**Product:** inline planetary servo reducer, one stage, 5:1, sold without a motor

**Who needs it and why**
- Builders of gantry loaders, who bolt one between each axis and its servo motor.
- Axes run in coolant mist, stop hard after collisions and get motors changed on site.

**Performance**
- Output 180 N m rated, 330 N m peak, from a motor giving 38 N m rated and 70 N m peak
- 600 rpm output at 3,000 rpm input
- Shaft load 4,300 N radial at mid-shaft; 3,900 N axial either way, in slow moves at 100 rpm
- 15,000 running hours at rated torque, speed and radial load, with no regreasing
- Backlash under 4 arcmin
- Cyclic duty, 0.5 kW mean output
- IP65 with the motor fitted

**Must fit**
- Machine: 110 H7 recess, 8 mm deep; four M8 bolts on a 130 mm circle; 115 mm square seat
- Driven hub: plain shaft 32 h6, 45 mm usable, tip 60 mm from the mounting face, M12 centre to DIN 332 D
- Motor: 130 mm square flange, 110 mm pilot up to 6 mm high, four M8 screws on a 145 mm circle, plain 22 mm shaft 50 to 65 mm long

**Size and mass**
- At most 170 mm between mounting face and motor face, within a 145 mm square
- 8 kg

**Service**
- A fitter changes the motor with hand keys, without opening the gear room.

**Volume, cost and making**
- 1,500 a year; works cost under 400 euros
- Made by a precision machine shop. It can cut internal teeth only straight and right through a part, and has no machine for grinding gear flanks.

# The design

**What the loads come to**

The output torque leaves through three planets on a 30 mm radius. Each pin carries 180 / (3 × 0.03) = 2.0 kN rated and 3.7 kN at peak. Half of that acts at each tooth mesh, so 1.0 and 1.8 kN. The side load sits 34.5 mm in front of the mounting face and weighs heavily on the front bearing. That load, more than the torque, settles the bearings.

**Tooth numbers for 5:1**

A sun of 24 teeth, planets of 36 and a ring of 96 give 1 + 96/24 = 5. The sum of sun and ring, 120, divides by three, so three planets sit evenly. Module 1 gives a 24 mm sun and a 96 mm ring pitch circle, which leaves room for a strong housing inside the 145 mm square.

Module 1.5 with 16, 24 and 64 teeth fills the same space. But 80 does not divide by three, and a 16-tooth sun is undercut at 20 degrees. Four planets of module 1 would stand only 42.4 − 38 = 4.4 mm apart, too little for a carrier web between them. Three leave 14 mm.

With 22 mm of face, the sun's root stress at peak is 1,833 / (22 × 1 × 0.337) = 247 MPa. Its contact stress at rated torque is about 840 MPa. Case-hardened 16MnCr5 stands about 430 MPa at the root, 300 in the planets' reversed bending, and 1,500 in contact.

**A ring that can be broached**

The shop cuts internal teeth straight and right through, so the gears are spur. They are likely to be noisier than helical ones. The ring's roots lie on 98.5 mm, and the housing is nowhere narrower than that: 100 mm in front of the teeth, 102 mm behind.

A separate ring pressed into a housing would be easier to broach, but adds a forging, a ground seat and a press fit. The cost aim decides for teeth cut directly in the 42CrMo4 housing, which is then nitrided outside. The housing is forged hollow, turned, milled and nickel-plated.

The open front needs a cover, and this carries the 110 mm pilot. Between the 100 mm bore and the pilot's edge lie 5 mm, while an M4 cap screw has a 7 mm head. So the C45 front cover itself is the screw: M105 × 1.5, tightened to 200 N m with a pin spanner. A turned spigot behind the thread centres it in a ground bore.

**Bearings for the side load**

Two bearings straddle the planets. Ball bearings of 40 × 80 mm come first to mind. With their centres about 66 mm apart, the front one sees some 7.3 kN, and a capacity of about 32 kN gives (32/7.3)³ × 10⁶ / (60 × 600) = 2,300 h. That fails.

Taper rollers of the same bore and outside diameter fit: a 32208 in front and a 30208 behind. Their load centres are 51 mm apart, the front one 55 mm behind the side load. The front bearing takes 4.3 × 106/51 = 8.94 kN and the rear one 4.6 kN. The front one lasts (74.8/8.94)^(10/3) × 10⁶ / 36,000 = 33,000 h.

They face each other, with their inner rings against the carrier's cage. Mounting them back to back would widen the base, but needs an adjusting nut on the rear journal, whose wall is only 4 mm around the sun's room. Instead, a shim behind the front outer ring is ground to give 0.02 mm of preload.

**Carrier and planets**

Overhung pins would be cheaper, but they tilt under load and spoil the tooth contact. The carrier therefore holds each pin in two walls and is one 42CrMo4 forging with the output shaft. A bolted rear plate would add a joint inside the torque path. Planets enter sideways through three milled windows 22.8 mm high.

Each planet runs on a K18×24×20 needle cage, directly on a hardened 100Cr6 pin and in its own ground bore. At 1,600 rpm and 2.0 kN the cage lasts (20/2)^(10/3) × 10⁶ / 96,000 = 22,000 h. Stamped spring-steel washers take the end rub.

**Backlash without a floating member**

The planets' teeth are 0.02 mm thin and the needles have 0.005 mm of play: 0.025/30 rad is 2.9 arcmin at the output. The same thinning leaves only 0.02 / (2 tan 20°) = 0.027 mm of radial room in the ring. So the seats that centre the carrier are ground or turned in one holding, with position zones of 0.01 to 0.02 mm. Play at the front cover's spigot and bearing seat can add about 0.02 mm each, so the fits must be summed up before release, and tightened if need be.

No gear floats to even out the load; accuracy has to do it. Sun and planets are hobbed and hardened here, then go to an outside gear grinder, who also sorts the planets into sets. The ring is not ground, which serves the cost aim.

**Taking the motor's shaft**

A bell housing with a jaw coupling would add a second half-coupling and a spider, at least 30 mm. That takes the 152.5 mm between faces past 170.

The motor shaft instead slides into a slotted hub with the sun pressed in its nose. A C45 collar with one M8 screw squeezes the hub. At 38 N m the screw pulls 38 / (0.2 × 0.008) = 23.8 kN. The collar's leverage about its unslit side raises this to 23.8 × 42.5/20.5 = 49 kN, and the grip is 2 × 0.15 × 49 × 11 = 160 N m if the pressure sits on two lines, or up to 250 if it is even all round, less what bending the collar and hub takes. The motor peaks at 70.

A key reaches the screw through a plugged hole in the adapter. A circlip keeps the slack collar in line with that hole. A 16007 ball bearing holds the hub both ways.

Rear cover and adapter are 6061-T6, turned and milled, and weigh about 1.7 kg. In steel they would weigh 4.9 kg. The adapter is separate, so another motor face needs only another adapter.

**Keeping coolant out**

FKM lip seals run on the 40 mm output land and the 35 mm hub. O-rings seal both cover spigots. The space around the collar is outside the gear room, so changing a motor does not expose the grease. Bare metal joints would let mist into that space, so both adapter faces get sealant: the front one when the reducer is built, the motor's by the fitter at each change. There are no cables or hoses.

**Building it**

1. Gauge the parts and grind the shim. Fit it and the front outer ring in the front cover, and screw this into the housing.
2. Load the planets into the carrier, press in the pins, then the inner bearing rings. The rear ring shuts the pins in.
3. Feed the carrier in from the rear, turning the planets into the ring.
4. Build hub, sun, input bearing, rear outer ring and seal into the rear cover. Add 60 g of grease, lower the cover while turning the sun into mesh, and fit twelve M5 screws.
5. Fit the output seal and collar, then the adapter with sealant on its front face, and the plug.

**Check against the brief**

- Machine, shaft and motor interfaces: met. The pilot is 7 mm high for an 8 mm recess, and the motor recess 7 mm deep for a 6 mm pilot. The plain shaft has 51 mm for 45, and the hub takes motor shafts up to 67 mm.
- Ratio 5:1 and 600 rpm: met.
- Torque: the gear and clamp figures above suffice if the planets share evenly, which isn't shown yet. The output shaft's step sees √(34² + 3 × 51²) = 95 MPa at peak, some 240 with its notch; tempered 42CrMo4 stands about 350. The drive must hold the motor to 70 N m at most. In a collision the rotor's inertia adds to that: this peak must be worked out before release, from the buyer's motor and stopping time.
- 180 N m from a 38 N m motor: needs 95% efficiency; to be tested.
- Shaft load and life: met by calculation at the front bearing, 33,000 h under side load. The needles reach 22,000 h only with even sharing. A pin that carries 12% more than its share brings its needles down to about 15,000 h, and the pin holes' 0.018 mm zones may cause that. The sharing must be worked out, then tested; if it falls short, the sun must float. With full thrust added, the estimate is 33,000 h at 100 rpm but only about 5,600 h at 600 rpm. Grease and seals are to be tested.
- Backlash: 2.9 arcmin calculated at nominal sizes; to be tested. The limit of 4 leaves 0.01 mm for all tooth errors, whose tolerances must still be set. It depends on the outside grinding.
- Size: met, 152.5 of 170 mm between faces and 130 of 145 mm square.
- Mass: missed, about 8.8 kg. The two taper bearings alone weigh 0.95 kg. Question to the buyer: can each axis carry 0.8 kg more? If not, the steel housing and front cover must be made lighter, and the stiffness around ring and bearings worked out again.
- Heat: 0.5 kW mean loses about 26 W, roughly 30 K of rise from 0.06 m² of surface. Idle friction of seals and preloaded bearings comes on top, and is to be worked out and tested. Continuous full power, 11 kW, would overheat it. The rear bearing's 0.02 mm press in aluminium is used up after 0.02 / (80 × 11 × 10⁻⁶) = 23 K, so the ring may creep in its seat: the rear cover needs a steel liner there, or a tighter press.
- IP65: to be tested. The gear room has its seals; the motor space relies on the sealant on both adapter faces.
- Motor change with hand keys: met. A long 6 mm key reaches the clamp screw, and the gear room stays shut.
- Cost: not costed; to be set against 400 euros at 1,500 a year before release. The ring in the housing, the unground ring and catalogue bearings serve it.

I have not lightened the model below or changed its rear bearing seat: it still weighs 8.8 kg, and I hold its release until the buyer has answered on the mass and the work named above as due before release is done.

design.py (build123d, millimetres) builds the pieces and their assembly, and ends with product, the parts list, where each made piece names the folder of its shop programs. Its other words: bodies: what moves as one, the first standing still; joins: how the copies of a body hold; joints: a tree, each at 0 in the pose drawn; flexible: thin and springy; couples: gears, screws, belts and cables; order: each copy with the way it comes from, and how far; show: about six seconds of the product at work; stands: false if it is held, hung or bolted down; mounted: what a wall, door or bench holds; planet: wheels on a carrier; carries: the load of its use; yearly: how many are made in a year; spec: the ratings, loads, sizes and flows of such a product; tolerances: datums, sizes and fits that matter, by piece. Part 1 of 2:

FILE: design.py
"""Inline planetary servo reducer: frame 115, one stage, 5:1, 180 N m, for a motor with a 22 mm shaft."""
import math

from build123d import *


# Every piece has its z along the reducer's axis, toward the motor, and its x toward the near side.
EDGE = 0.3  # broken edges
LEAD = 0.5  # lead-in of bores, spigots and journals
SEAL_LEAD, SEAL_FLARE = 1.2, 0.9  # 20 degree lead-in for rubber: its length, and the diameter that it adds
JOURNAL_OVER, TAPER_JOURNAL_OVER = 0.01, 0.02  # k5 journal in the ball bearing, m6 in the taper bearings
LAND_UNDER = 0.03  # h8 seal lands, which the bearings pass without scoring them
SPIGOT_PLAY = 0.03  # the rear cover's g6 spigot in the adapter's H7 bore
REGISTER_PLAY = 0.015  # IT6 spigots of both covers in the housing's ground H5 bores
RELIEF_W, RELIEF_RAMP, RELIEF_DEPTH, RELIEF_R = 2.5, 1.1, 0.3, 0.6  # DIN 509 E run-out at a ground shoulder
STEP_R = 0.5  # root of a step in a shaft
DRILL_POINT = 118
PITCH = {5: 0.8, 6: 1, 8: 1.25, 12: 1.75}  # ISO coarse threads
TAP_DRILL = {5: 4.2, 6: 5, 8: 6.8, 12: 10.2}
CLEARANCE_HOLE = {5: 5.5, 6: 6.6, 8: 9}
COUNTERBORE = {6: 11, 8: 14}
CAP_HEAD = {5: (8.5, 4), 6: (10, 5), 8: (13, 6)}  # ISO 4762: diameter, socket

# Gear set: 1 + 96 / 24 = 5:1
MODULE, PRESSURE_ANGLE = 1, 20
HELIX = 0
SUN_TEETH, PLANET_TEETH, PLANETS = 24, 36, 3
RING_TEETH = SUN_TEETH + 2 * PLANET_TEETH
RATIO = 1 + RING_TEETH / SUN_TEETH
ORBIT_R = MODULE * (SUN_TEETH + PLANET_TEETH) / 2
BACKLASH, NEEDLE_PLAY = 0.02, 0.005  # off the planets' teeth, and in their bearings: (0.02 + 0.005) / 30 = 2.9 arcmin at the output
CROWNING, TIP_RELIEF = 0.005, 0.005  # ground into the flanks of sun and planets, and too small to draw
ROOT_R = 0.25
GEAR_Z = 49  # middle of the gears, from the mounting face
PLANET_W, SUN_W, RING_W = 22, 24, 23  # face widths
SUN_TIP_D, PLANET_TIP_D, RING_TIP_D = MODULE * (SUN_TEETH + 2), MODULE * (PLANET_TEETH + 2), MODULE * (RING_TEETH - 2)
PLANET_ANGLES = [360 * k / PLANETS for k in range(PLANETS)]

# Bought parts
# The taper bearings face each other, 51 between their load centres: 4300 N at mid-shaft puts 8.9 kN on the front one and 4.6 kN on the rear one.
# L10 is 33,000 h at 600 rpm under that load, and 33,000 h at 100 rpm with 3900 N of thrust added, either way.
TAPER_40_80 = dict(bore=40, outer=80, corner=1.5, roller=9.4, rollers=17, angle=13.856, lean=11.992, reach=144.387)
FRONT_BEARING = dict(TAPER_40_80, width=24.75, inner_w=23, outer_w=19, apex=-128.676)  # 32208, C 74.8 kN
REAR_BEARING = dict(TAPER_40_80, width=19.75, inner_w=18, outer_w=16, apex=-131.026)  # 30208, C 61.6 kN
INPUT_BEARING = dict(bore=35, outer=62, width=9, ball=6, balls=14)  # 16007
OUTPUT_SEAL = dict(bore=40, outer=62, width=7)  # DIN 3760 AS
INPUT_SEAL = dict(bore=35, outer=52, width=7)  # DIN 3760 AS
HUB_CLIP = dict(groove=33, slot=1.6, thick=1.5, lug=5.6, back=3.9, gap=5, hole=2.5)  # DIN 471 35 x 1.5
COLLAR_CLIP = dict(groove=25.6, slot=1.3, thick=1.2, lug=4.6, back=3.1, gap=4, hole=2)  # DIN 471 27 x 1.2
BORE_CLIP = dict(groove=65, slot=2.15, thick=2, lug=7.3, back=5.5, gap=8.1, hole=2.5)  # DIN 472 62 x 2
O_RING_D, FRONT_O_RING_D, O_RING_CORD = 99, 97, 1.5
O_GROOVE_W, O_GROOVE_DEPTH = 2, 1.15  # from the bore that it seals: squeezes the cord by 23%
NEEDLE_CAGE = dict(bore=18, outer=24, width=20, needles=14)  # DIN 5405 K18x24x20, C 20 kN: 22,000 h at rated torque and speed
DOWEL_D, DOWEL_L, DOWEL_OUT = 3, 12, 5  # ISO 8752, and how far it stands out
DOWEL_SLIP_D, DOWEL_HOLE_L = 3.4, 8  # the spigot centres, and the dowel only clocks
PLUG_D, PLUG_PITCH, PLUG_L, PLUG_SOCKET = 12, 1.5, 10, 6  # DIN 906

# Housing: z = 0 is the mounting face. It is open from end to end and nowhere narrower than the ring's roots, so the broach passes right through.
FLANGE_W, FLANGE_CORNER_D, FLANGE_T = 115, 152, 10
FLANGE_BOLT, FLANGE_PCD = 8, 130  # four M8 bolts to the machine
BODY_D, GEAR_BODY_D = 115, 125
CONE_Z, CONE_L, HOUSING_L = 42, 5, 72.5
FRONT_THREAD, FRONT_PITCH, FRONT_THREAD_L = 105, 1.5, 12  # M105 x 1.5, for the front cover
RUN_OUT_W = 3  # grooves at the ends of threads and of ground bores
CHAMBER_D, CHAMBER_Z = 100, FRONT_THREAD_L + RUN_OUT_W  # centres the front cover
RING_FROM, RING_TO = GEAR_Z - RING_W / 2, GEAR_Z + RING_W / 2
SPIGOT_D = 102  # centres the rear cover
COVER_SCREW, COVER_SCREW_L, COVER_SCREWS, COVER_PCD = 5, 25, 12, 115  # the heads stand on the cover's flange
COVER_THREAD_L, COVER_DRILL_L = 12, 15
COVER_DOWEL_ANGLE = 105

# Front cover: z = 0 is its shoulder, which is screwed tight against the housing's mounting face
PILOT_D, PILOT_H, PILOT_UNDER = 110, 7, 0.02  # machine pilot 110 h7
OUTPUT_SEAL_Z = OUTPUT_SEAL["width"] - PILOT_H  # floor of the seal's seat
SEAL_STOP_D, FRONT_SEAT_Z, FRONT_COVER_L = 56, 1.5, 26
FRONT_NECK_D, FRONT_THREAD_END, FRONT_THREAD_LEAD = 102.7, FRONT_THREAD_L - 0.5, 1
FRONT_O_GROOVE_Z = 18
SPANNER_HOLE_D, SPANNER_HOLE_L, SPANNER_PCD = 6, 5, 90  # four, for the pin spanner: 200 N m, with thread locker
OUTER_BACKING_D = 70  # inner edge of what backs the taper bearings' outer rings, clear of their cages
SHIM_D, SHIM_T = 79, 1  # ground 0.02 over the measured gap, it preloads both taper bearings and leaves no end float
FRONT_BEARING_Z = FRONT_SEAT_Z + SHIM_T

# Carrier with output shaft: z = 0 is the housing's mounting face
SHAFT_D, SHAFT_L, SHAFT_TIP_R, SHAFT_TIP_Z, SHAFT_UNDER = 32, 51, 2, -60, 0.01  # plain shaft end 32 h6, for a shrink disc or clamping hub
SHAFT_STEP_Z = SHAFT_TIP_Z + SHAFT_L
END_THREAD, END_THREAD_L, END_DRILL_L = 12, 28, 37  # DIN 332 D centre
END_CENTRE_D, END_CENTRE_ANGLE, END_RELIEF_D, END_RELIEF_L = 18.1, 60, 13, 9.5  # its seat, and the relief that keeps the thread out of it
JOURNAL_D, SHAFT_LAND_D = TAPER_40_80["bore"] + TAPER_JOURNAL_OVER, OUTPUT_SEAL["bore"] - LAND_UNDER
CAGE_D, CAGE_FROM, CAGE_TO = 88, FRONT_BEARING_Z + FRONT_BEARING["width"], 68.5  # its faces back both inner rings
CARRIER_END_Z, REAR_BEARING_Z = CAGE_TO + REAR_BEARING["inner_w"], CAGE_TO + REAR_BEARING["width"]
SUN_ROOM_D, SUN_ROOM_Z = 32, 35
WINDOW_W, WINDOW_H, WINDOW_R, WINDOW_FLOOR = 50, 22.8, 7.5, 8  # leaves each planet 0.18 of end float
WINDOW_FROM, WINDOW_TO = GEAR_Z - WINDOW_H / 2, GEAR_Z + WINDOW_H / 2
WINDOW_LEAD = 1  # the flanks of a waist in the cage's rim lead the planets into their windows
PIN_D, PIN_L, PIN_Z, PIN_PRESS, KNOCK_OUT_D = NEEDLE_CAGE["bore"], 38, 30, 0.03, 6  # shut in between the hole's floor and the rear bearing
PIN_NOSE_D, PIN_NOSE_L = 16, 2  # finds the washers, the needles and the far hole

# Planet: z = 0 is its front face
PLANET_BORE = NEEDLE_CAGE["outer"] + NEEDLE_PLAY  # the needles' outer raceway
WASHER_D, WASHER_BORE, STRIP_T = 30, 18.2, 1.21  # hard strip
RECESS_D, RECESS_L = 30.2, 0.9  # in each face: keeps a washer centred while the planet slides into its window

# Rear cover: z = 0 is the joint with the housing
COVER_FLANGE_T, NECK_D, COVER_L = 14.5, 102, 34.5
SPIGOT_L, CAGE_ROOM_D, O_GROOVE_Z = 5.5, 92, -4
REAR_SEAT_D = REAR_BEARING["outer"] - 0.02  # N7, since the aluminium grows with heat
REAR_SEAT_FROM, REAR_SEAT_TO, REAR_RELIEF_L = -1, REAR_BEARING_Z - HOUSING_L, 1
INPUT_BEARING_Z = 21.5
INPUT_SEAT_TO = INPUT_BEARING_Z + INPUT_BEARING["width"]
CAGE_RELIEF_D, CAGE_RELIEF_L, INPUT_STOP_D = 56, 0.5, 47
INPUT_SEAL_Z = INPUT_SEAT_TO + 2  # floor of the seal's seat
BOSS_D, BOSS_END_Z = 70, COVER_L + 6  # holds the input seal and centres the adapter
ADAPTER_SCREW, ADAPTER_SCREW_L, ADAPTER_PCD = 6, 16, 88
ADAPTER_THREAD_L, ADAPTER_DRILL_L, ADAPTER_DOWEL_ANGLE = 13, 16.5, 90

# Motor adapter: z = 0 is the face on the neck
ADAPTER_W, ADAPTER_CORNER_D, ADAPTER_L = 130, 165, 45.5
ADAPTER_Z = HOUSING_L + COVER_L
MOTOR_PILOT_D, MOTOR_PILOT_L = 110, 7  # 130 mm servo flange
MOTOR_RECESS_D = MOTOR_PILOT_D + 0.03  # G7, +0.012 to +0.047, for an h7 or j6 pilot
MOTOR_SCREW, MOTOR_PCD, MOTOR_THREAD_L, MOTOR_DRILL_L = 8, 145, 16, 20  # four M8 on 145
MOTOR_SHAFT_D, MOTOR_SHAFT_L = 22, 67  # servo shaft 22, up to 67 from the motor face
CLAMP_ROOM_D, ADAPTER_FLOOR, ADAPTER_HEAD_Z = 102, 11.5, 5
CLAMP_Z, CLAMP_OFFSET = ADAPTER_L - 27, 22  # line of the plug and the clamp screw
PLUG_THREAD_L, PLUG_MOUTH_D = 13, 13.5
CORNER_ANGLE = 45

# Sun: z = 0 is the front of its teeth
SUN_Z = GEAR_Z - SUN_W / 2
SUN_SEAT_D, SUN_PRESS, SUN_SHANK_L = 18, 0.04, 24  # the ground end of the shank centres it, and alone grips with 110 N m
KNURL_D, KNURL_L = 18.08, 6  # hard straight knurl behind the teeth: it cuts its own splines in the hub, at any angle
KNURL_FROM, CHIP_GROOVE_W = SUN_W + RELIEF_W, 2  # the groove ahead of the knurl takes its chips

# Clamp collar: z = 0 is its middle
COLLAR_D, COLLAR_BORE, COLLAR_W, COLLAR_SLIT = 62, 27, 18, 2
CLAMP_SCREW, CLAMP_SCREW_L, CLAMP_HEAD_X = 8, 25, 12
COLLAR_RELIEF_D, COLLAR_RELIEF_L = 29, 3  # keeps the grip off the roots of the hub's fingers
BALANCE_FLAT_Y = 27.5  # offsets the slit and the pocket

# Input hub: z = 0 is its nose, against the sun's teeth
HUB_Z = SUN_Z + SUN_W
HUB_NOSE_D, HUB_SHOULDER_D, HUB_SHOULDER_W, HUB_L = 30, 41, 3, 77.5
HUB_JOURNAL_D, HUB_LAND_D = INPUT_BEARING["bore"] + JOURNAL_OVER, INPUT_SEAL["bore"] - LAND_UNDER
HUB_BEARING_Z = HOUSING_L + INPUT_BEARING_Z - HUB_Z
HUB_CLIP_Z = HUB_BEARING_Z + INPUT_BEARING["width"]
HUB_COLLAR_Z = ADAPTER_Z + CLAMP_Z - COLLAR_W / 2 - HUB_Z
HUB_CONE_D, HUB_CONE_L = 32, 2.5  # leads the seal's lip onto the journal
HUB_CLAMP_D = COLLAR_BORE - 0.02
COLLAR_CLIP_Z = HUB_COLLAR_Z + COLLAR_W + 0.2  # its circlip keeps the slack collar in line with the plug
HUB_BORE_D = MOTOR_SHAFT_D + 0.03  # F7, +0.020 to +0.041, for an h6 or k6 shaft
HUB_BORE_Z = ADAPTER_Z + ADAPTER_L - MOTOR_SHAFT_L - HUB_Z
HUB_SLOT_W, HUB_SLOT_L = 1.5, 25.5  # four slots, which run past the collar and stop short of the seal

ON_Z = (Align.CENTER, Align.CENTER, Align.MIN)
UNDER_Z = (Align.CENTER, Align.CENTER, Align.MAX)


def polar(radius, angle):
    return radius * math.cos(math.radians(angle)), radius * math.sin(math.radians(angle))


def bolt_circle(pcd, count, start=0):
    return [polar(pcd / 2, start + 360 * k / count) for k in range(count)]


def point_length(d, angle=DRILL_POINT):
    return d / 2 / math.tan(math.radians(angle / 2))


class Round(float):
    """A corner's radius, where a plain number is its chamfer."""


def broken_corner(corners, k):
    """The (radius, z) points that stand for corner k: itself, or the two ends of its chamfer or round."""
    d, z, *size = corners[k]
    if not size:
        return [(d / 2, z)]
    sides = [Vector((other[0] - d) / 2, other[1] - z).normalized() * size[0] for other in (corners[k - 1], corners[(k + 1) % len(corners)])]
    return [(d / 2 + side.X, z + side.Y) for side in sides]


def half_section(*corners):
    """Half the section of a turned piece, from corners (diameter, z) or (diameter, z, chamfer or Round)."""
    rounds = [c for c in corners if isinstance(c[-1], Round)]
    points = [p for k, c in enumerate(corners) for p in ([(c[0] / 2, c[1])] if c in rounds else broken_corner(corners, k))]
    with BuildSketch(Plane.XZ) as section:
        with BuildLine():
            Polyline(*points, close=True)
        make_face()
        for d, z, radius in rounds:
            fillet(section.vertices().sort_by_distance((d / 2, z, 0))[0], radius)
    return section.sketch


def relief(d, shoulder_z, way):
    """Corners of the run-out from a journal to its shoulder; the journal lies on the side way (1 or -1) of it."""
    floor_d = d - 2 * RELIEF_DEPTH
    return [(d, shoulder_z + way * RELIEF_W), (floor_d, shoulder_z + way * (RELIEF_W - RELIEF_RAMP)), (floor_d, shoulder_z, Round(RELIEF_R))]


def groove(d, floor_d, z_from, z_to):
    """Corners of a square groove in a face of diameter d."""
    return [(d, z_from), (floor_d, z_from), (floor_d, z_to), (d, z_to)]


def drill_section(d, depth):
    """A drilled hole with its point, from z = 0 down."""
    return [(d, -depth), (0, -depth - point_length(d))]


def tapped_hole(size, thread_l, drill_l):
    with BuildPart() as hole:
        revolve(half_section((0, 0), (size, 0), (size, -thread_l), (TAP_DRILL[size], -thread_l), *drill_section(TAP_DRILL[size], drill_l)), Axis.Z)
    return hole.part


def blind_hole(d, depth):
    with BuildPart() as hole:
        revolve(half_section((0, 0), (d, 0), *drill_section(d, depth)), Axis.Z)
    return hole.part


def gap_flank(teeth, inside=False, backlash=0, steps=2):
    """(radius, degrees from the gap's middle) along the involute flank of a tooth gap, from tip to root."""
    pitch_r = MODULE * teeth / 2
    base_r = pitch_r * math.cos(math.radians(PRESSURE_ANGLE))
    way = -1 if inside else 1

    def involute(r):
        angle = math.acos(min(base_r / r, 1))
        return math.tan(angle) - angle

    tip_r, root_r = pitch_r + way * 1.15 * MODULE, pitch_r - way * 1.25 * MODULE
    radii = [tip_r + (root_r - tip_r) * k / steps for k in range(steps + 1)]
    half = (math.pi * MODULE / 2 + backlash) / 2 / pitch_r
    return [(r, math.degrees(half + way * (involute(r) - involute(pitch_r)))) for r in radii]


def tooth_gaps(teeth, start, inside=False, backlash=0):
    """All gaps of a gear; the first lies at the angle start."""
    flank = gap_flank(teeth, inside, backlash, steps=6)
    left, right = ([polar(r, side * a) for r, a in flank] for side in (1, -1))
    with BuildSketch() as gap:
        with BuildLine():
            for side in (left, right):
                ThreePointArc(*side[0:5:2])
                ThreePointArc(*side[4:7])
            Line(left[0], right[0])
            Line(left[-1], right[-1])
        make_face()
        fillet(gap.vertices().group_by(Axis.X)[-1 if inside else 0], ROOT_R)
    with BuildSketch() as gaps:
        with PolarLocations(0, teeth, start):
            add(gap.sketch)
    return gaps.sketch


def make_housing():
    deeper = 2 * RELIEF_DEPTH
    section = half_section(
        (FRONT_THREAD, 0), (FLANGE_CORNER_D, 0, EDGE), (FLANGE_CORNER_D, FLANGE_T, EDGE), (BODY_D, FLANGE_T),
        (BODY_D, CONE_Z), (GEAR_BODY_D, CONE_Z + CONE_L), (GEAR_BODY_D, HOUSING_L, EDGE),
        (SPIGOT_D + SEAL_FLARE, HOUSING_L), (SPIGOT_D, HOUSING_L - SEAL_LEAD), *groove(SPIGOT_D, SPIGOT_D + deeper, RING_TO + RUN_OUT_W, RING_TO)[:3],
        (RING_TIP_D, RING_TO, LEAD), (RING_TIP_D, RING_FROM), *groove(CHAMBER_D, CHAMBER_D + deeper, RING_FROM, RING_FROM - RUN_OUT_W)[1:],
        (CHAMBER_D, CHAMBER_Z + SEAL_LEAD), (CHAMBER_D + SEAL_FLARE, CHAMBER_Z), *groove(FRONT_THREAD, FRONT_THREAD + deeper, CHAMBER_Z, FRONT_THREAD_L)[1:])
    ring_gaps = tooth_gaps(RING_TEETH, 180 / RING_TEETH, inside=True).moved(Pos(0, 0, RING_FROM))
    thread, dowel_hole = tapped_hole(COVER_SCREW, COVER_THREAD_L, COVER_DRILL_L), blind_hole(DOWEL_D, DOWEL_HOLE_L)
    with BuildPart() as housing:
        revolve(section, Axis.Z)
        with BuildSketch():  # the square of the flange
            Circle(FLANGE_CORNER_D)
            Rectangle(FLANGE_W, FLANGE_W, mode=Mode.SUBTRACT)
            with Locations(*bolt_circle(FLANGE_PCD, 4, CORNER_ANGLE)):
                Circle(CLEARANCE_HOLE[FLANGE_BOLT] / 2)
        extrude(amount=FLANGE_T, mode=Mode.SUBTRACT)
        with Locations((0, 0, HOUSING_L)):
            with PolarLocations(COVER_PCD / 2, COVER_SCREWS):
                add(thread, mode=Mode.SUBTRACT)
            with Locations(polar(COVER_PCD / 2, COVER_DOWEL_ANGLE)):
                add(dowel_hole, mode=Mode.SUBTRACT)
        extrude(ring_gaps, RING_W, dir=(0, 0, 1), mode=Mode.SUBTRACT)
    return housing.part


def make_front_cover():
    pilot_d, spigot_d, seal_d, seat_d = PILOT_D - PILOT_UNDER, CHAMBER_D - REGISTER_PLAY, OUTPUT_SEAL["outer"], FRONT_BEARING["outer"]
    section = half_section(
        (pilot_d, -PILOT_H, LEAD), (pilot_d, 0), *groove(FRONT_THREAD, FRONT_NECK_D, 0, RUN_OUT_W)[1:], (FRONT_THREAD, FRONT_THREAD_END, FRONT_THREAD_LEAD),
        (spigot_d, FRONT_THREAD_END), *groove(spigot_d, CHAMBER_D - 2 * O_GROOVE_DEPTH, FRONT_O_GROOVE_Z, FRONT_O_GROOVE_Z + O_GROOVE_W), (spigot_d, FRONT_COVER_L, LEAD),
        (seat_d, FRONT_COVER_L, LEAD), (seat_d, FRONT_SEAT_Z), (SEAL_STOP_D, FRONT_SEAT_Z),
        (SEAL_STOP_D, OUTPUT_SEAL_Z), (seal_d, OUTPUT_SEAL_Z), (seal_d, SEAL_LEAD - PILOT_H), (seal_d + SEAL_FLARE, -PILOT_H))
    spanner_hole = blind_hole(SPANNER_HOLE_D, SPANNER_HOLE_L)
    with BuildPart() as cover:
        revolve(section, Axis.Z)
        with Locations(Location((0, 0, -PILOT_H), (180, 0, 0))):
            with PolarLocations(SPANNER_PCD / 2, 4, CORNER_ANGLE):
                add(spanner_hole, mode=Mode.SUBTRACT)
    return cover.part


def make_cover():
    spigot_d, seal_d, input_d = SPIGOT_D - REGISTER_PLAY, INPUT_SEAL["outer"], INPUT_BEARING["outer"]
    clip_z, relief_z, rear_relief_z = INPUT_BEARING_Z - BORE_CLIP["slot"], INPUT_SEAT_TO + CAGE_RELIEF_L, REAR_SEAT_TO + REAR_RELIEF_L
    section = half_section(
        (spigot_d, -SPIGOT_L, LEAD), *groove(spigot_d, SPIGOT_D - 2 * O_GROOVE_DEPTH, O_GROOVE_Z, O_GROOVE_Z + O_GROOVE_W),
        (spigot_d, 0), (GEAR_BODY_D, 0, EDGE), (GEAR_BODY_D, COVER_FLANGE_T, EDGE), (NECK_D, COVER_FLANGE_T), (NECK_D, COVER_L, EDGE),
        (BOSS_D - SPIGOT_PLAY, COVER_L), (BOSS_D - SPIGOT_PLAY, BOSS_END_Z, LEAD),
        (seal_d + SEAL_FLARE, BOSS_END_Z), (seal_d, BOSS_END_Z - SEAL_LEAD), (seal_d, INPUT_SEAL_Z), (INPUT_STOP_D, INPUT_SEAL_Z),
        (INPUT_STOP_D, relief_z), (CAGE_RELIEF_D, relief_z), (CAGE_RELIEF_D, INPUT_SEAT_TO), (input_d, INPUT_SEAT_TO),
        *groove(input_d, BORE_CLIP["groove"], INPUT_BEARING_Z, clip_z), (input_d, rear_relief_z, LEAD), (OUTER_BACKING_D, rear_relief_z), (OUTER_BACKING_D, REAR_SEAT_TO),
        (REAR_SEAT_D, REAR_SEAT_TO), (REAR_SEAT_D, REAR_SEAT_FROM, LEAD), (CAGE_ROOM_D, REAR_SEAT_FROM), (CAGE_ROOM_D, -SPIGOT_L, EDGE))
    thread = tapped_hole(ADAPTER_SCREW, ADAPTER_THREAD_L, ADAPTER_DRILL_L)
    dowel_hole, slip_hole = blind_hole(DOWEL_D, DOWEL_HOLE_L), blind_hole(DOWEL_SLIP_D, DOWEL_HOLE_L)
    with BuildPart() as cover:
        revolve(section, Axis.Z)
        with PolarLocations(COVER_PCD / 2, COVER_SCREWS):
            Hole(CLEARANCE_HOLE[COVER_SCREW] / 2)
        with Locations((0, 0, COVER_L)):
            with PolarLocations(ADAPTER_PCD / 2, 4, CORNER_ANGLE):
                add(thread, mode=Mode.SUBTRACT)
            with Locations(polar(ADAPTER_PCD / 2, ADAPTER_DOWEL_ANGLE)):
                add(dowel_hole, mode=Mode.SUBTRACT)
        with Locations(polar(COVER_PCD / 2, COVER_DOWEL_ANGLE)):
            add(slip_hole, rotation=(180, 0, 0), mode=Mode.SUBTRACT)
    return cover.part


def make_adapter():
    recess_z, core_d = ADAPTER_L - MOTOR_PILOT_L, PLUG_D - PLUG_PITCH
    bores = half_section(
        (0, 0), (BOSS_D + 2 * LEAD, 0), (BOSS_D, LEAD), (BOSS_D, ADAPTER_FLOOR, EDGE), (CLAMP_ROOM_D, ADAPTER_FLOOR), (CLAMP_ROOM_D, recess_z, EDGE),
        (MOTOR_RECESS_D, recess_z), (MOTOR_RECESS_D, ADAPTER_L - LEAD), (MOTOR_RECESS_D + 2 * LEAD, ADAPTER_L), (0, ADAPTER_L))
    thread, slip_hole = tapped_hole(MOTOR_SCREW, MOTOR_THREAD_L, MOTOR_DRILL_L), blind_hole(DOWEL_SLIP_D, DOWEL_HOLE_L)
    with BuildPart() as adapter:
        with BuildSketch():
            Rectangle(ADAPTER_W, ADAPTER_W)
            Circle(ADAPTER_CORNER_D / 2, mode=Mode.INTERSECT)
        extrude(amount=ADAPTER_L)
        chamfer(adapter.edges().group_by(Axis.Z)[0] + adapter.edges().group_by(Axis.Z)[-1], EDGE)
        revolve(bores, Axis.Z, mode=Mode.SUBTRACT)
        with Locations((0, 0, ADAPTER_FLOOR)):
            with PolarLocations(ADAPTER_PCD / 2, 4, CORNER_ANGLE):
                CounterBoreHole(CLEARANCE_HOLE[ADAPTER_SCREW] / 2, COUNTERBORE[ADAPTER_SCREW] / 2, ADAPTER_FLOOR - ADAPTER_HEAD_Z)
        with Locations((0, 0, ADAPTER_L)):
            with PolarLocations(MOTOR_PCD / 2, 4, CORNER_ANGLE):
                add(thread, mode=Mode.SUBTRACT)
        with Locations(polar(ADAPTER_PCD / 2, ADAPTER_DOWEL_ANGLE)):
            add(slip_hole, rotation=(180, 0, 0), mode=Mode.SUBTRACT)
        with Locations(Location((ADAPTER_W / 2, -CLAMP_OFFSET, CLAMP_Z), (0, 90, 0))):  # the way in for the clamp screw's key
            CounterSinkHole(PLUG_D / 2, PLUG_MOUTH_D / 2, PLUG_THREAD_L, 90)
            Cylinder(core_d / 2, ADAPTER_W / 2, align=UNDER_Z, mode=Mode.SUBTRACT)
    return adapter.part


def make_carrier():
    shaft_d, waist_d = SHAFT_D - SHAFT_UNDER, CAGE_D - 2 * WINDOW_LEAD
    section = half_section(
        (0, SHAFT_TIP_Z), (shaft_d, SHAFT_TIP_Z, Round(SHAFT_TIP_R)), (shaft_d, SHAFT_STEP_Z, Round(STEP_R)), (SHAFT_LAND_D, SHAFT_STEP_Z, LEAD),
        (SHAFT_LAND_D, FRONT_BEARING_Z), (JOURNAL_D, FRONT_BEARING_Z + LEAD), *relief(JOURNAL_D, CAGE_FROM, -1), (CAGE_D, CAGE_FROM, LEAD),
        (CAGE_D, WINDOW_FROM - WINDOW_LEAD), (waist_d, WINDOW_FROM), (waist_d, WINDOW_TO), (CAGE_D, WINDOW_TO + WINDOW_LEAD),
        (CAGE_D, CAGE_TO, LEAD), *relief(JOURNAL_D, CAGE_TO, 1)[::-1],
        (JOURNAL_D, CARRIER_END_Z, LEAD), (SUN_ROOM_D, CARRIER_END_Z, LEAD), (SUN_ROOM_D, SUN_ROOM_Z, Round(STEP_R)), (0, SUN_ROOM_Z))
    thread, thread_relief = tapped_hole(END_THREAD, END_THREAD_L, END_DRILL_L), blind_hole(END_RELIEF_D, END_RELIEF_L)
    with BuildPart() as carrier:
        revolve(section, Axis.Z)
        with Locations(Location((0, 0, SHAFT_TIP_Z), (180, 0, 0))):
            add(thread, mode=Mode.SUBTRACT)
            add(thread_relief, mode=Mode.SUBTRACT)
            Cone(0, END_CENTRE_D / 2, point_length(END_CENTRE_D, END_CENTRE_ANGLE), align=UNDER_Z, mode=Mode.SUBTRACT)
        for angle in PLANET_ANGLES:
            with BuildSketch(Plane.YZ.rotated((0, 0, angle)).offset(WINDOW_FLOOR)):
                with Locations((0, GEAR_Z)):
                    RectangleRounded(WINDOW_W, WINDOW_H, WINDOW_R)
            extrude(amount=CAGE_D / 2, mode=Mode.SUBTRACT)
        with PolarLocations(ORBIT_R, PLANETS):
            with Locations((0, 0, CAGE_TO)):
                CounterSinkHole((PIN_D - PIN_PRESS) / 2, PIN_D / 2 + EDGE, CAGE_TO - PIN_Z, 90)
            with Locations((0, 0, PIN_Z)):
                Cylinder(KNOCK_OUT_D / 2, PIN_Z - CAGE_FROM, align=UNDER_Z, mode=Mode.SUBTRACT)
    return carrier.part


def make_sun():
    shank_d, knurl_to, end_z = SUN_SEAT_D + SUN_PRESS, KNURL_FROM + KNURL_L, SUN_W + SUN_SHANK_L
    floor_d = KNURL_D - 2 * RELIEF_DEPTH
    section = half_section(
        (0, 0), (SUN_TIP_D, 0, LEAD), (SUN_TIP_D, SUN_W, EDGE), *relief(KNURL_D, SUN_W, 1)[::-1], (KNURL_D, knurl_to), (floor_d, knurl_to),
        (floor_d, knurl_to + CHIP_GROOVE_W), (shank_d, knurl_to + CHIP_GROOVE_W), (shank_d, end_z, LEAD), (0, end_z))
    gaps = tooth_gaps(SUN_TEETH, 180 / SUN_TEETH)
    with BuildPart() as sun:
        revolve(section, Axis.Z)
        extrude(gaps, SUN_W, dir=(0, 0, 1), mode=Mode.SUBTRACT)
    return sun.part


def make_planet():
    section = half_section(
        (PLANET_BORE, RECESS_L, EDGE), (RECESS_D, RECESS_L), (RECESS_D, 0), (PLANET_TIP_D, 0, EDGE),
        (PLANET_TIP_D, PLANET_W, EDGE), (RECESS_D, PLANET_W), (RECESS_D, PLANET_W - RECESS_L), (PLANET_BORE, PLANET_W - RECESS_L, EDGE))
    gaps = tooth_gaps(PLANET_TEETH, 0, backlash=BACKLASH)
    with BuildPart() as planet:
        revolve(section, Axis.Z)
        extrude(gaps, PLANET_W, dir=(0, 0, 1), mode=Mode.SUBTRACT)
    return planet.part


def make_planet_pin():
    with BuildPart() as pin:
        revolve(half_section((0, 0), (PIN_NOSE_D, 0), (PIN_D, PIN_NOSE_L), (PIN_D, PIN_L, LEAD), (0, PIN_L)), Axis.Z)
    return pin.part


def flat_ring(outer, bore, thick):
    with BuildPart() as ring:
        with BuildSketch():
            Circle(outer / 2)
            Circle(bore / 2, mode=Mode.SUBTRACT)
        extrude(amount=thick)
    return ring.part


def make_thrust_washer():
    return flat_ring(WASHER_D, WASHER_BORE, STRIP_T)


def make_bearing_shim():
    return flat_ring(SHIM_D, OUTER_BACKING_D, SHIM_T)


def make_hub():
    shoulder_z, clip_to = HUB_BEARING_Z - HUB_SHOULDER_W, HUB_CLIP_Z + HUB_CLIP["slot"]
    section = half_section(
        (SUN_SEAT_D, 0, LEAD), (HUB_NOSE_D, 0, LEAD), (HUB_NOSE_D, shoulder_z, Round(STEP_R)), (HUB_SHOULDER_D, shoulder_z, EDGE),
        (HUB_SHOULDER_D, HUB_BEARING_Z, EDGE), *relief(HUB_JOURNAL_D, HUB_BEARING_Z, 1)[::-1],
        (HUB_JOURNAL_D, HUB_CLIP_Z), (HUB_CLIP["groove"], HUB_CLIP_Z), (HUB_CLIP["groove"], clip_to), (HUB_LAND_D, clip_to),
        (HUB_LAND_D, HUB_COLLAR_Z - HUB_CONE_L), (HUB_CONE_D, HUB_COLLAR_Z), (HUB_CLAMP_D, HUB_COLLAR_Z, Round(STEP_R)),
        *groove(HUB_CLAMP_D, COLLAR_CLIP["groove"], COLLAR_CLIP_Z, COLLAR_CLIP_Z + COLLAR_CLIP["slot"]), (HUB_CLAMP_D, HUB_L, LEAD),
        (HUB_BORE_D, HUB_L, LEAD), (HUB_BORE_D, HUB_BORE_Z, Round(STEP_R)), (SUN_SEAT_D, HUB_BORE_Z))
    with BuildPart() as hub:
        revolve(section, Axis.Z)
        with Locations((0, 0, HUB_L)):
            with PolarLocations(0, 2, angular_range=180):
                Box(HUB_SLOT_W, COLLAR_D, HUB_SLOT_L, align=UNDER_Z, mode=Mode.SUBTRACT)
    return hub.part


def make_collar():
    half = COLLAR_W / 2
    section = half_section(
        (COLLAR_BORE, COLLAR_RELIEF_L - half, LEAD), (COLLAR_RELIEF_D, COLLAR_RELIEF_L - half), (COLLAR_RELIEF_D, -half, EDGE),
        (COLLAR_D, -half, LEAD), (COLLAR_D, half, LEAD), (COLLAR_BORE, half, LEAD))
    with BuildPart() as collar:
        revolve(section, Axis.Z)
        split(bisect_by=Plane.XZ.offset(-BALANCE_FLAT_Y))
        Box(COLLAR_SLIT, COLLAR_D, COLLAR_W, align=(Align.CENTER, Align.MAX, Align.CENTER), mode=Mode.SUBTRACT)
        with Locations(Location((0, -CLAMP_OFFSET, 0), (0, 90, 0))):
            Hole(CLAMP_SCREW / 2)
            Cylinder(CLEARANCE_HOLE[CLAMP_SCREW] / 2, CLAMP_HEAD_X, align=ON_Z, mode=Mode.SUBTRACT)
        with BuildSketch(Plane.YZ.offset(CLAMP_HEAD_X)):  # pocket for the screw's head, open to the rim
            SlotCenterPoint((-COLLAR_D / 2, 0), (-CLAMP_OFFSET, 0), COUNTERBORE[CLAMP_SCREW])
        extrude(amount=COLLAR_D / 2, mode=Mode.SUBTRACT)
    return collar.part


# Bought parts
def make_bearing_ring(side, bore, outer, width, ball, balls):
    """The inner (side -1) or outer (side 1) ring of a deep groove ball bearing."""
    pitch_d = (bore + outer) / 2
    seat_d, land_d = outer if side > 0 else bore, pitch_d + side * 0.6 * ball
    section = half_section((seat_d, 0, 0.06 * width), (land_d, 0), (land_d, width), (seat_d, width, 0.06 * width))
    with BuildPart() as ring:
        revolve(section, Axis.Z)
        with Locations((0, 0, width / 2)):
            Torus(pitch_d / 2, ball / 2 + 0.02, mode=Mode.SUBTRACT)
    return ring.part


def make_bearing_balls(bore, outer, width, ball, balls):
    pitch_r = (bore + outer) / 4
    with BuildPart() as row:
        with Locations((0, 0, width / 2)):
            Cylinder(pitch_r + 0.18 * ball, 0.2 * ball)  # the cage
            Cylinder(pitch_r - 0.18 * ball, 0.2 * ball, mode=Mode.SUBTRACT)
            with PolarLocations(pitch_r, balls):
                Sphere(ball / 2)
    return row.part


def make_taper_outer_ring(outer, outer_w, corner, angle, apex, **_):
    """Its back lies on z = 0."""
    slope = math.tan(math.radians(angle))
    with BuildPart() as ring:
        revolve(half_section((0.08 - 2 * apex * slope, 0), (outer, 0, Round(corner)), (outer, outer_w), (0.08 + 2 * (outer_w - apex) * slope, outer_w)), Axis.Z)
    return ring.part


def make_taper_inner_ring(bore, outer, width, inner_w, corner, roller, rollers, angle, lean, apex, reach, **_):
    """With rollers and cage; its back lies at z = width. All cones meet at z = apex, reach from the rollers' middles."""
    taper, slope = math.tan(math.radians(angle - lean)), math.tan(math.radians(2 * lean - angle))
    low, high, length = width - 0.87 * inner_w, width - 0.19 * inner_w, 0.68 * inner_w  # the raceway lies between two ribs
    low_d, high_d = (2 * (z - apex) * slope + 0.1 for z in (low, high))
    front_rib, back_rib = low_d + 0.24 * roller, high_d + 0.7 * roller
    cage_r, flare = (bore + outer) / 4 + 0.2 * roller, 0.41 * inner_w * math.tan(math.radians(lean))
    section = half_section(
        (bore, width - inner_w), (front_rib, width - inner_w), (front_rib, low), (low_d, low), (high_d, high), (back_rib, high), (back_rib, width), (bore, width, Round(corner)))
    with BuildPart() as ring:
        with Locations((0, 0, (low + high) / 2)):  # the cage
            Cone(cage_r - flare, cage_r + flare, 0.82 * inner_w)
            Cone(cage_r - flare - 0.12 * roller, cage_r + flare - 0.12 * roller, 0.82 * inner_w, mode=Mode.SUBTRACT)
        with PolarLocations(0, rollers):
            with Locations(Pos(0, 0, apex) * Rot(0, lean, 0) * Pos(0, 0, reach)):
                Cone((reach - length / 2) * taper, (reach + length / 2) * taper, length)
        revolve(section, Axis.Z)
    return ring.part


def make_needle_cage(bore, outer, width, needles):
    needle_d = (outer - bore) / 2
    pitch_r = (bore + needle_d + NEEDLE_PLAY / 2) / 2
    with BuildPart() as cage:
        Cylinder(pitch_r + 0.3 * needle_d, width)
        Cylinder(pitch_r - 0.3 * needle_d, width, mode=Mode.SUBTRACT)
        with PolarLocations(pitch_r, needles):
            Cylinder(needle_d / 2, width - needle_d)
    return cage.part


def make_shaft_seal(bore, outer, width):
    """The air side lies on z = 0; the sprung lip faces the grease, and a dust lip the air."""
    r, room = (bore - LAND_UNDER) / 2, (outer - bore + LAND_UNDER) / 2
    case = [(0.93, 0), (1, 0.1), (1, 0.9), (0.93, 1), (0.76, 1), (0.72, 0.95), (0.72, 0.28)]
    lips = [(0.3, 0.28), (0.25, 0.42), (0.3, 0.56), (0.3, 0.76), (0.36, 0.8), (0.36, 0.88), (0.3, 0.95), (0.23, 0.95), (0, 0.72), (0.205, 0.28), (0.21, 0.18), (0, 0.1), (0, 0.04), (0.22, 0)]
    with BuildPart() as seal:
        with BuildSketch(Plane.XZ):
            with BuildLine():
                Polyline(*[(r + a * room, b * width) for a, b in case], *[(r + a * width, b * width) for a, b in lips], close=True)
            make_face()
            with Locations((r + 0.34 * width, 0.66 * width)):
                Circle(0.07 * width)  # the garter spring
        revolve(axis=Axis.Z)
    return seal.part


def make_shaft_circlip(groove, slot, thick, lug, back, gap, hole):
    inner = groove / 2
    with BuildPart() as ring:
        with BuildSketch():
            with Locations((0, 0.2 * back)):
                Circle(inner + 0.8 * back)
            Rectangle(3 * gap, inner + lug, align=(Align.CENTER, Align.MAX))  # the lugs
            Circle(inner + lug, mode=Mode.INTERSECT)
            Circle(inner, mode=Mode.SUBTRACT)
            Rectangle(gap, groove, align=(Align.CENTER, Align.MAX), mode=Mode.SUBTRACT)
            with Locations(*[(side * gap, -math.sqrt((inner + lug - hole) ** 2 - gap**2)) for side in (-1, 1)]):
                Circle(hole / 2, mode=Mode.SUBTRACT)
        extrude(amount=thick)
    return ring.part


def make_bore_circlip(groove, slot, thick, lug, back, gap, hole):
    outer, across = groove / 2, gap / 2 + hole
    with BuildPart() as ring:
        with BuildSketch():
            Circle(outer + back)
            with Locations((0, -0.2 * back)):
                Circle(outer - 0.8 * back, mode=Mode.SUBTRACT)
            with Locations((0, -outer)):
                Rectangle(gap + 4 * hole, 2 * lug)  # the lugs
            Circle(outer, mode=Mode.INTERSECT)
            Rectangle(gap, groove, align=(Align.CENTER, Align.MAX), mode=Mode.SUBTRACT)
            with Locations(*[(side * across, lug - outer - hole) for side in (-1, 1)]):
                Circle(hole / 2, mode=Mode.SUBTRACT)
        extrude(amount=thick)
    return ring.part


def make_o_ring(bore):
    with BuildPart() as ring:
        Torus((bore + O_RING_CORD) / 2, O_RING_CORD / 2)
    return ring.part


def make_spring_pin(d, length):
    with BuildPart() as pin:
        Cylinder(d / 2, length, align=UNDER_Z)
        chamfer(pin.edges().filter_by(GeomType.CIRCLE), 0.1 * d)
        Hole(0.3 * d)
        Box(0.12 * d, d, length, align=(Align.CENTER, Align.MAX, Align.MAX), mode=Mode.SUBTRACT)
    return pin.part


def make_cap_screw(size, length):
    head_d, socket = CAP_HEAD[size]
    section = half_section((0, -length), (size, -length, 0.6), (size, 0), (head_d, 0), (head_d, size, 0.1 * size), (0, size))
    with BuildPart() as screw:
        revolve(section, Axis.Z)
        with BuildSketch(Plane.XY.offset(size)):
            RegularPolygon(socket / 2, 6, major_radius=False)
        extrude(amount=-0.55 * size, mode=Mode.SUBTRACT)
    return screw.part


def make_plug():
    with BuildPart() as plug:
        Cylinder(PLUG_D / 2, PLUG_L, align=UNDER_Z)
        chamfer(plug.edges().filter_by(GeomType.CIRCLE), LEAD)
        with BuildSketch():
            RegularPolygon(PLUG_SOCKET / 2, 6, major_radius=False)
        extrude(amount=-PLUG_L / 2, mode=Mode.SUBTRACT)
    return plug.part


# The axis lies along x, with the mounting face at x = 0 and the adapter's lower flat on the floor.
AXIS_H = ADAPTER_W / 2
ON_AXIS = Location(Plane((0, 0, AXIS_H), x_dir=(0, -1, 0), z_dir=(1, 0, 0)))
OUTWARD = Rot(0, 90, 0)  # turns a piece's z to the near side
REVERSED = Rot(180, 0, 0)


def at(z, x=0, y=0):
    return ON_AXIS * Pos(x, y, z)


def at_planet(angle, z):
    return ON_AXIS * Rot(0, 0, angle) * Pos(ORBIT_R, 0, z)

if __name__ == "__main__":
    planet, pin, washer, needle_cage = make_planet(), make_planet_pin(), make_thrust_washer(), make_needle_cage(**NEEDLE_CAGE)
    dowel = make_spring_pin(DOWEL_D, DOWEL_L)
    cover_screw, adapter_screw = make_cap_screw(COVER_SCREW, COVER_SCREW_L), make_cap_screw(ADAPTER_SCREW, ADAPTER_SCREW_L)
    assembly = Compound(children=[
        at(0) * make_housing(),  # Housing-1
        at(0) * make_front_cover(),  # Front cover-1
        at(HOUSING_L) * make_cover(),  # Rear cover-1
        at(ADAPTER_Z) * make_adapter(),  # Motor adapter-1
        at(0) * make_carrier(),  # Carrier shaft-1
        at(SUN_Z) * make_sun(),  # Sun gear-1
        at(HUB_Z) * make_hub(),  # Input hub-1
        at(ADAPTER_Z + CLAMP_Z) * make_collar(),  # Clamp collar-1
        *[at_planet(a, GEAR_Z - PLANET_W / 2) * planet for a in PLANET_ANGLES],  # Planet gear
        *[at_planet(a, PIN_Z) * pin for a in PLANET_ANGLES],  # Planet pin
        *[at_planet(a, z) * washer for a in PLANET_ANGLES for z in (WINDOW_FROM, WINDOW_TO - STRIP_T)],  # Thrust washer
        *[at_planet(a, GEAR_Z) * needle_cage for a in PLANET_ANGLES],  # Needle cage
        at(FRONT_SEAT_Z) * make_bearing_shim(),  # Bearing shim-1
        at(FRONT_BEARING_Z) * make_taper_outer_ring(**FRONT_BEARING),  # Front bearing outer ring-1
        at(FRONT_BEARING_Z) * make_taper_inner_ring(**FRONT_BEARING),  # Front bearing inner ring-1
        at(REAR_BEARING_Z) * REVERSED * make_taper_outer_ring(**REAR_BEARING),  # Rear bearing outer ring-1
        at(REAR_BEARING_Z) * REVERSED * make_taper_inner_ring(**REAR_BEARING),  # Rear bearing inner ring-1
        at(HUB_Z + HUB_BEARING_Z) * make_bearing_ring(1, **INPUT_BEARING),  # Input bearing outer ring-1
        at(HUB_Z + HUB_BEARING_Z) * make_bearing_ring(-1, **INPUT_BEARING),  # Input bearing inner ring-1
        at(HUB_Z + HUB_BEARING_Z) * make_bearing_balls(**INPUT_BEARING),  # Input bearing balls-1
        at(HUB_Z + HUB_CLIP_Z) * make_shaft_circlip(**HUB_CLIP),  # Hub circlip-1
        at(HUB_Z + COLLAR_CLIP_Z) * make_shaft_circlip(**COLLAR_CLIP),  # Collar circlip-1
        at(HUB_Z + HUB_BEARING_Z - BORE_CLIP["thick"]) * make_bore_circlip(**BORE_CLIP),  # Bore circlip-1
        at(OUTPUT_SEAL_Z - OUTPUT_SEAL["width"]) * make_shaft_seal(**OUTPUT_SEAL),  # Output seal-1
        at(HOUSING_L + INPUT_SEAL_Z + INPUT_SEAL["width"]) * REVERSED * make_shaft_seal(**INPUT_SEAL),  # Input seal-1
        at(HOUSING_L + O_GROOVE_Z + O_GROOVE_W / 2) * make_o_ring(O_RING_D),  # Cover O-ring-1
        at(FRONT_O_GROOVE_Z + O_GROOVE_W / 2) * make_o_ring(FRONT_O_RING_D),  # Front O-ring-1
        at(HOUSING_L + DOWEL_OUT, *polar(COVER_PCD / 2, COVER_DOWEL_ANGLE)) * dowel,  # Dowel-1
        at(ADAPTER_Z + DOWEL_OUT, *polar(ADAPTER_PCD / 2, ADAPTER_DOWEL_ANGLE)) * dowel,  # Dowel-2
        *[at(HOUSING_L + COVER_FLANGE_T, x, y) * cover_screw for x, y in bolt_circle(COVER_PCD, COVER_SCREWS)],  # Cover screw
        *[at(ADAPTER_Z + ADAPTER_HEAD_Z, x, y) * adapter_screw for x, y in bolt_circle(ADAPTER_PCD, 4, CORNER_ANGLE)],  # Adapter screw
        at(ADAPTER_Z + CLAMP_Z, CLAMP_HEAD_X, -CLAMP_OFFSET) * OUTWARD * make_cap_screw(CLAMP_SCREW, CLAMP_SCREW_L),  # Clamp screw-1
        at(ADAPTER_Z + CLAMP_Z, ADAPTER_W / 2, -CLAMP_OFFSET) * OUTWARD * make_plug(),  # Access plug-1
    ])


def copies(name, last, first=1):
    return [f"{name}-{k}" for k in range(first, last + 1)]


def taper_pieces(name, number, sizes, grams):
    bought = f"taper roller bearing {number}, {sizes['bore']} x {sizes['outer']} x {sizes['width']}"
    return {f"{name} bearing {ring} ring": {"bought": bought, "material": "bearing steel 100Cr6", "finish": "ground steel", "grams": g} for ring, g in zip(("outer", "inner"), grams)}


def radial(angle):
    return [0, *polar(-1, angle)]


def planet_steps(k, angle):
    """Loads planet k with its needle cage and washers, slides it into its window, and pins it."""
    # Grease keeps the washers in their recesses, and a 22 mm plug in the sun's room stops the planet on its pin's axis
    loading = [
        {"put": [f"Planet gear-{k}"]},
        {"put": [f"Thrust washer-{2 * k - 1}"], "from": FRONT, "travel": 10},
        {"put": [f"Needle cage-{k}"], "from": REAR, "travel": 30},
        {"put": [f"Thrust washer-{2 * k}"], "from": REAR, "travel": 10}]
    return [
        {"group": f"planet {k}", "steps": loading},
        {"put": [f"@planet {k}"], "from": radial(angle), "travel": 45},
        {"put": [f"Planet pin-{k}"], "from": REAR, "travel": 65}]


def fit(d, z, band, **more):
    """A diameter about a piece's axis, with its band: an ISO one on the size as drawn, or [under, over]."""
    return {"at": [0, 0, z], "d": d, "size": band, **more}


FRONT, REAR, NEAR = [-1, 0, 0], [1, 0, 0], [0, -1, 0]
BALL_BEARING = [f"Input bearing {part}-1" for part in ("outer ring", "inner ring", "balls")]
NUMBERED = list(enumerate(PLANET_ANGLES, 1))
RATED_NM, PEAK_NM, MOTOR_NM, EFFICIENCY, RADIAL_N, AXIAL_N = 180, 330, 38, 0.95, 4300, 3900
GROUND_POSITION, TURNED_POSITION = 0.01, 0.02  # zones of the seats that centre the carrier in the ring
PIN_POSITION = 0.018  # zone of the pin holes, as close as the boring head holds

# The reducer is sold without a motor: it has no drive, brake, encoder, board or cable.
# The gear room holds 60 g of synthetic grease, which is no piece
product = {
    "name": "Planetary servo reducer, frame 115, 5:1",
    "yearly": 1500,
    "pieces": {
        "Housing": {"folder": "housing", "material": "alloy steel 42CrMo4", "finish": "nickel",
                    "threads": [{"male": False, "d": FRONT_THREAD, "pitch": FRONT_PITCH, "from": [0, 0, 0], "to": [0, 0, FRONT_THREAD_L]}]},
        "Front cover": {"folder": "front_cover", "material": "steel C45", "finish": "nickel",
                        "threads": [{"male": True, "d": FRONT_THREAD, "pitch": FRONT_PITCH, "from": [0, 0, RUN_OUT_W], "to": [0, 0, FRONT_THREAD_END]}]},
        "Rear cover": {"folder": "rear_cover", "material": "aluminium 6061-T6", "finish": "#c6c5bc anodised aluminium"},
        "Motor adapter": {"folder": "motor_adapter", "material": "aluminium 6061-T6", "finish": "#c6c5bc anodised aluminium"},
        "Carrier shaft": {"folder": "carrier_shaft", "material": "alloy steel 42CrMo4", "finish": "#c6c5bc ground steel"},
        # After hardening, sun and planets go out to a gear grinder, who finishes their flanks to grade 5 and sorts the planets into sets.
        "Sun gear": {"folder": "sun_gear", "material": "case-hardening steel 16MnCr5", "finish": "steel"},
        "Planet gear": {"folder": "planet_gear", "material": "case-hardening steel 16MnCr5", "finish": "steel"},
        "Planet pin": {"folder": "planet_pin", "material": "bearing steel 100Cr6", "finish": "ground steel"},
        "Thrust washer": {"folder": "thrust_washer", "material": "spring steel", "finish": "steel"},
        "Bearing shim": {"folder": "bearing_shim", "material": "spring steel", "finish": "steel"},
        "Input hub": {"folder": "input_hub", "material": "alloy steel 42CrMo4", "finish": "ground steel"},
        "Clamp collar": {"folder": "clamp_collar", "material": "steel C45", "finish": "blackened steel"},
        **taper_pieces("Front", 32208, FRONT_BEARING, (175, 355)),
        **taper_pieces("Rear", 30208, REAR_BEARING, (139, 281)),
        **{copy[:-2]: {"bought": "deep groove ball bearing 16007, 35 x 62 x 9", "material": "bearing steel", "finish": "ground steel", "grams": g} for copy, g in zip(BALL_BEARING, (55, 37, 18))},
        # The needles come graded in steps of 0.002, and are picked to suit pin and bore
        "Needle cage": {"bought": "needle roller and cage assembly DIN 5405 K18x24x20", "material": "bearing steel", "finish": "ground steel", "grams": 18},
        "Output seal": {"bought": "rotary shaft seal 40 x 62 x 7, type AS, FKM", "material": "rubber FKM", "finish": "black rubber", "grams": 27},
        "Input seal": {"bought": "rotary shaft seal 35 x 52 x 7, type AS, FKM", "material": "rubber FKM", "finish": "black rubber", "grams": 18},
        "Cover O-ring": {"bought": f"ORING {O_RING_D}x{O_RING_CORD}", "material": "rubber NBR", "finish": "black rubber"},
        "Front O-ring": {"bought": f"ORING {FRONT_O_RING_D}x{O_RING_CORD}", "material": "rubber NBR", "finish": "black rubber"},
        "Collar circlip": {"bought": "shaft circlip DIN 471 27 x 1.2, groove 25.6 x 1.3", "material": "spring steel", "finish": "blackened spring steel", "grams": 2},
        "Hub circlip": {"bought": "shaft circlip DIN 471 35 x 1.5, groove 33 x 1.6", "material": "spring steel", "finish": "blackened spring steel", "grams": 4},
        "Bore circlip": {"bought": "bore circlip DIN 472 62 x 2, groove 65 x 2.15", "material": "spring steel", "finish": "blackened spring steel", "grams": 12},
        "Dowel": {"bought": "slotted spring pin ISO 8752 3 x 12, heavy duty, 6.32 kN", "material": "spring steel", "finish": "oiled spring steel", "grams": 0.4, "flexible": True},
        "Cover screw": {"bought": f"ISO4762 M{COVER_SCREW}x{COVER_SCREW_L}"},  # class 12.9, 6 N m, with thread locker
        "Adapter screw": {"bought": f"ISO4762 M{ADAPTER_SCREW}x{ADAPTER_SCREW_L}"},  # class 12.9, 10 N m, with thread locker
        "Clamp screw": {"bought": f"ISO4762 M{CLAMP_SCREW}x{CLAMP_SCREW_L}"},  # class 12.9, 38 N m on the motor's shaft, with thread locker: grips with 230 N m
        "Access plug": {"bought": "taper screw plug DIN906 M12x1.5, steel, hexagon socket 6", "material": "mild steel S235", "finish": "zinc steel", "grams": 7,
                        "threads": [{"male": True, "d": PLUG_D, "pitch": PLUG_PITCH, "taper": "1:16", "from": [0, 0, 0], "to": [0, 0, -PLUG_L]}]},
    },
    "tolerances": {
        "Housing": {"features": [fit(SPIGOT_D, HOUSING_L - SPIGOT_L, "H5"), fit(CHAMBER_D, FRONT_COVER_L, "H5", position=GROUND_POSITION)]},
        "Front cover": {"features": [
            *[fit(CHAMBER_D - REGISTER_PLAY, z, "js6") for z in (CHAMBER_Z, FRONT_COVER_L - 2 * LEAD)],
            fit(FRONT_BEARING["outer"], FRONT_COVER_L / 2, "H7", position=TURNED_POSITION),
            fit(PILOT_D - PILOT_UNDER, -PILOT_H / 2, [-0.015, 0.02])]},  # 110 h7
        "Rear cover": {"features": [  # its spigot swells when the bearing is pressed in
            *[fit(SPIGOT_D - REGISTER_PLAY, z, "h6") for z in (O_GROOVE_Z - LEAD, -LEAD)],
            fit(REAR_SEAT_D, REAR_SEAT_TO / 2, [-0.019, 0.011], position=TURNED_POSITION)]},  # 80 N7
        "Carrier shaft": {"features": [
            *[{"at": [*polar(ORBIT_R, a), z], "d": PIN_D - PIN_PRESS, "size": [-0.016, 0.012], "position": PIN_POSITION}
              for a in PLANET_ANGLES for z in (WINDOW_FROM - LEAD, WINDOW_TO + LEAD)],
            fit(SHAFT_D - SHAFT_UNDER, SHAFT_TIP_Z + SHAFT_L / 2, [-0.006, 0.01])]},  # 32 h6
        "Motor adapter": {"features": [fit(MOTOR_RECESS_D, ADAPTER_L - MOTOR_PILOT_L / 2, [-0.018, 0.017])]},  # 110 G7
        "Input hub": {"features": [fit(HUB_BORE_D, HUB_BEARING_Z, [-0.01, 0.011])]},  # 22 F7
    },
    "bodies": {  # balls, rollers, needles and washers roll or float, and stand with what carries them
        "housing": ["Housing-1"],
        "input": ["Input hub-1", "Sun gear-1", "Clamp collar-1", "Clamp screw-1", "Hub circlip-1", "Collar circlip-1", *BALL_BEARING[1:]],
        "output": ["Carrier shaft-1", *copies("Planet pin", PLANETS), *copies("Thrust washer", 2 * PLANETS), *copies("Needle cage", PLANETS),
                   "Front bearing inner ring-1", "Rear bearing inner ring-1"],
        **{f"planet {k}": [f"Planet gear-{k}"] for k, _ in NUMBERED},
    },
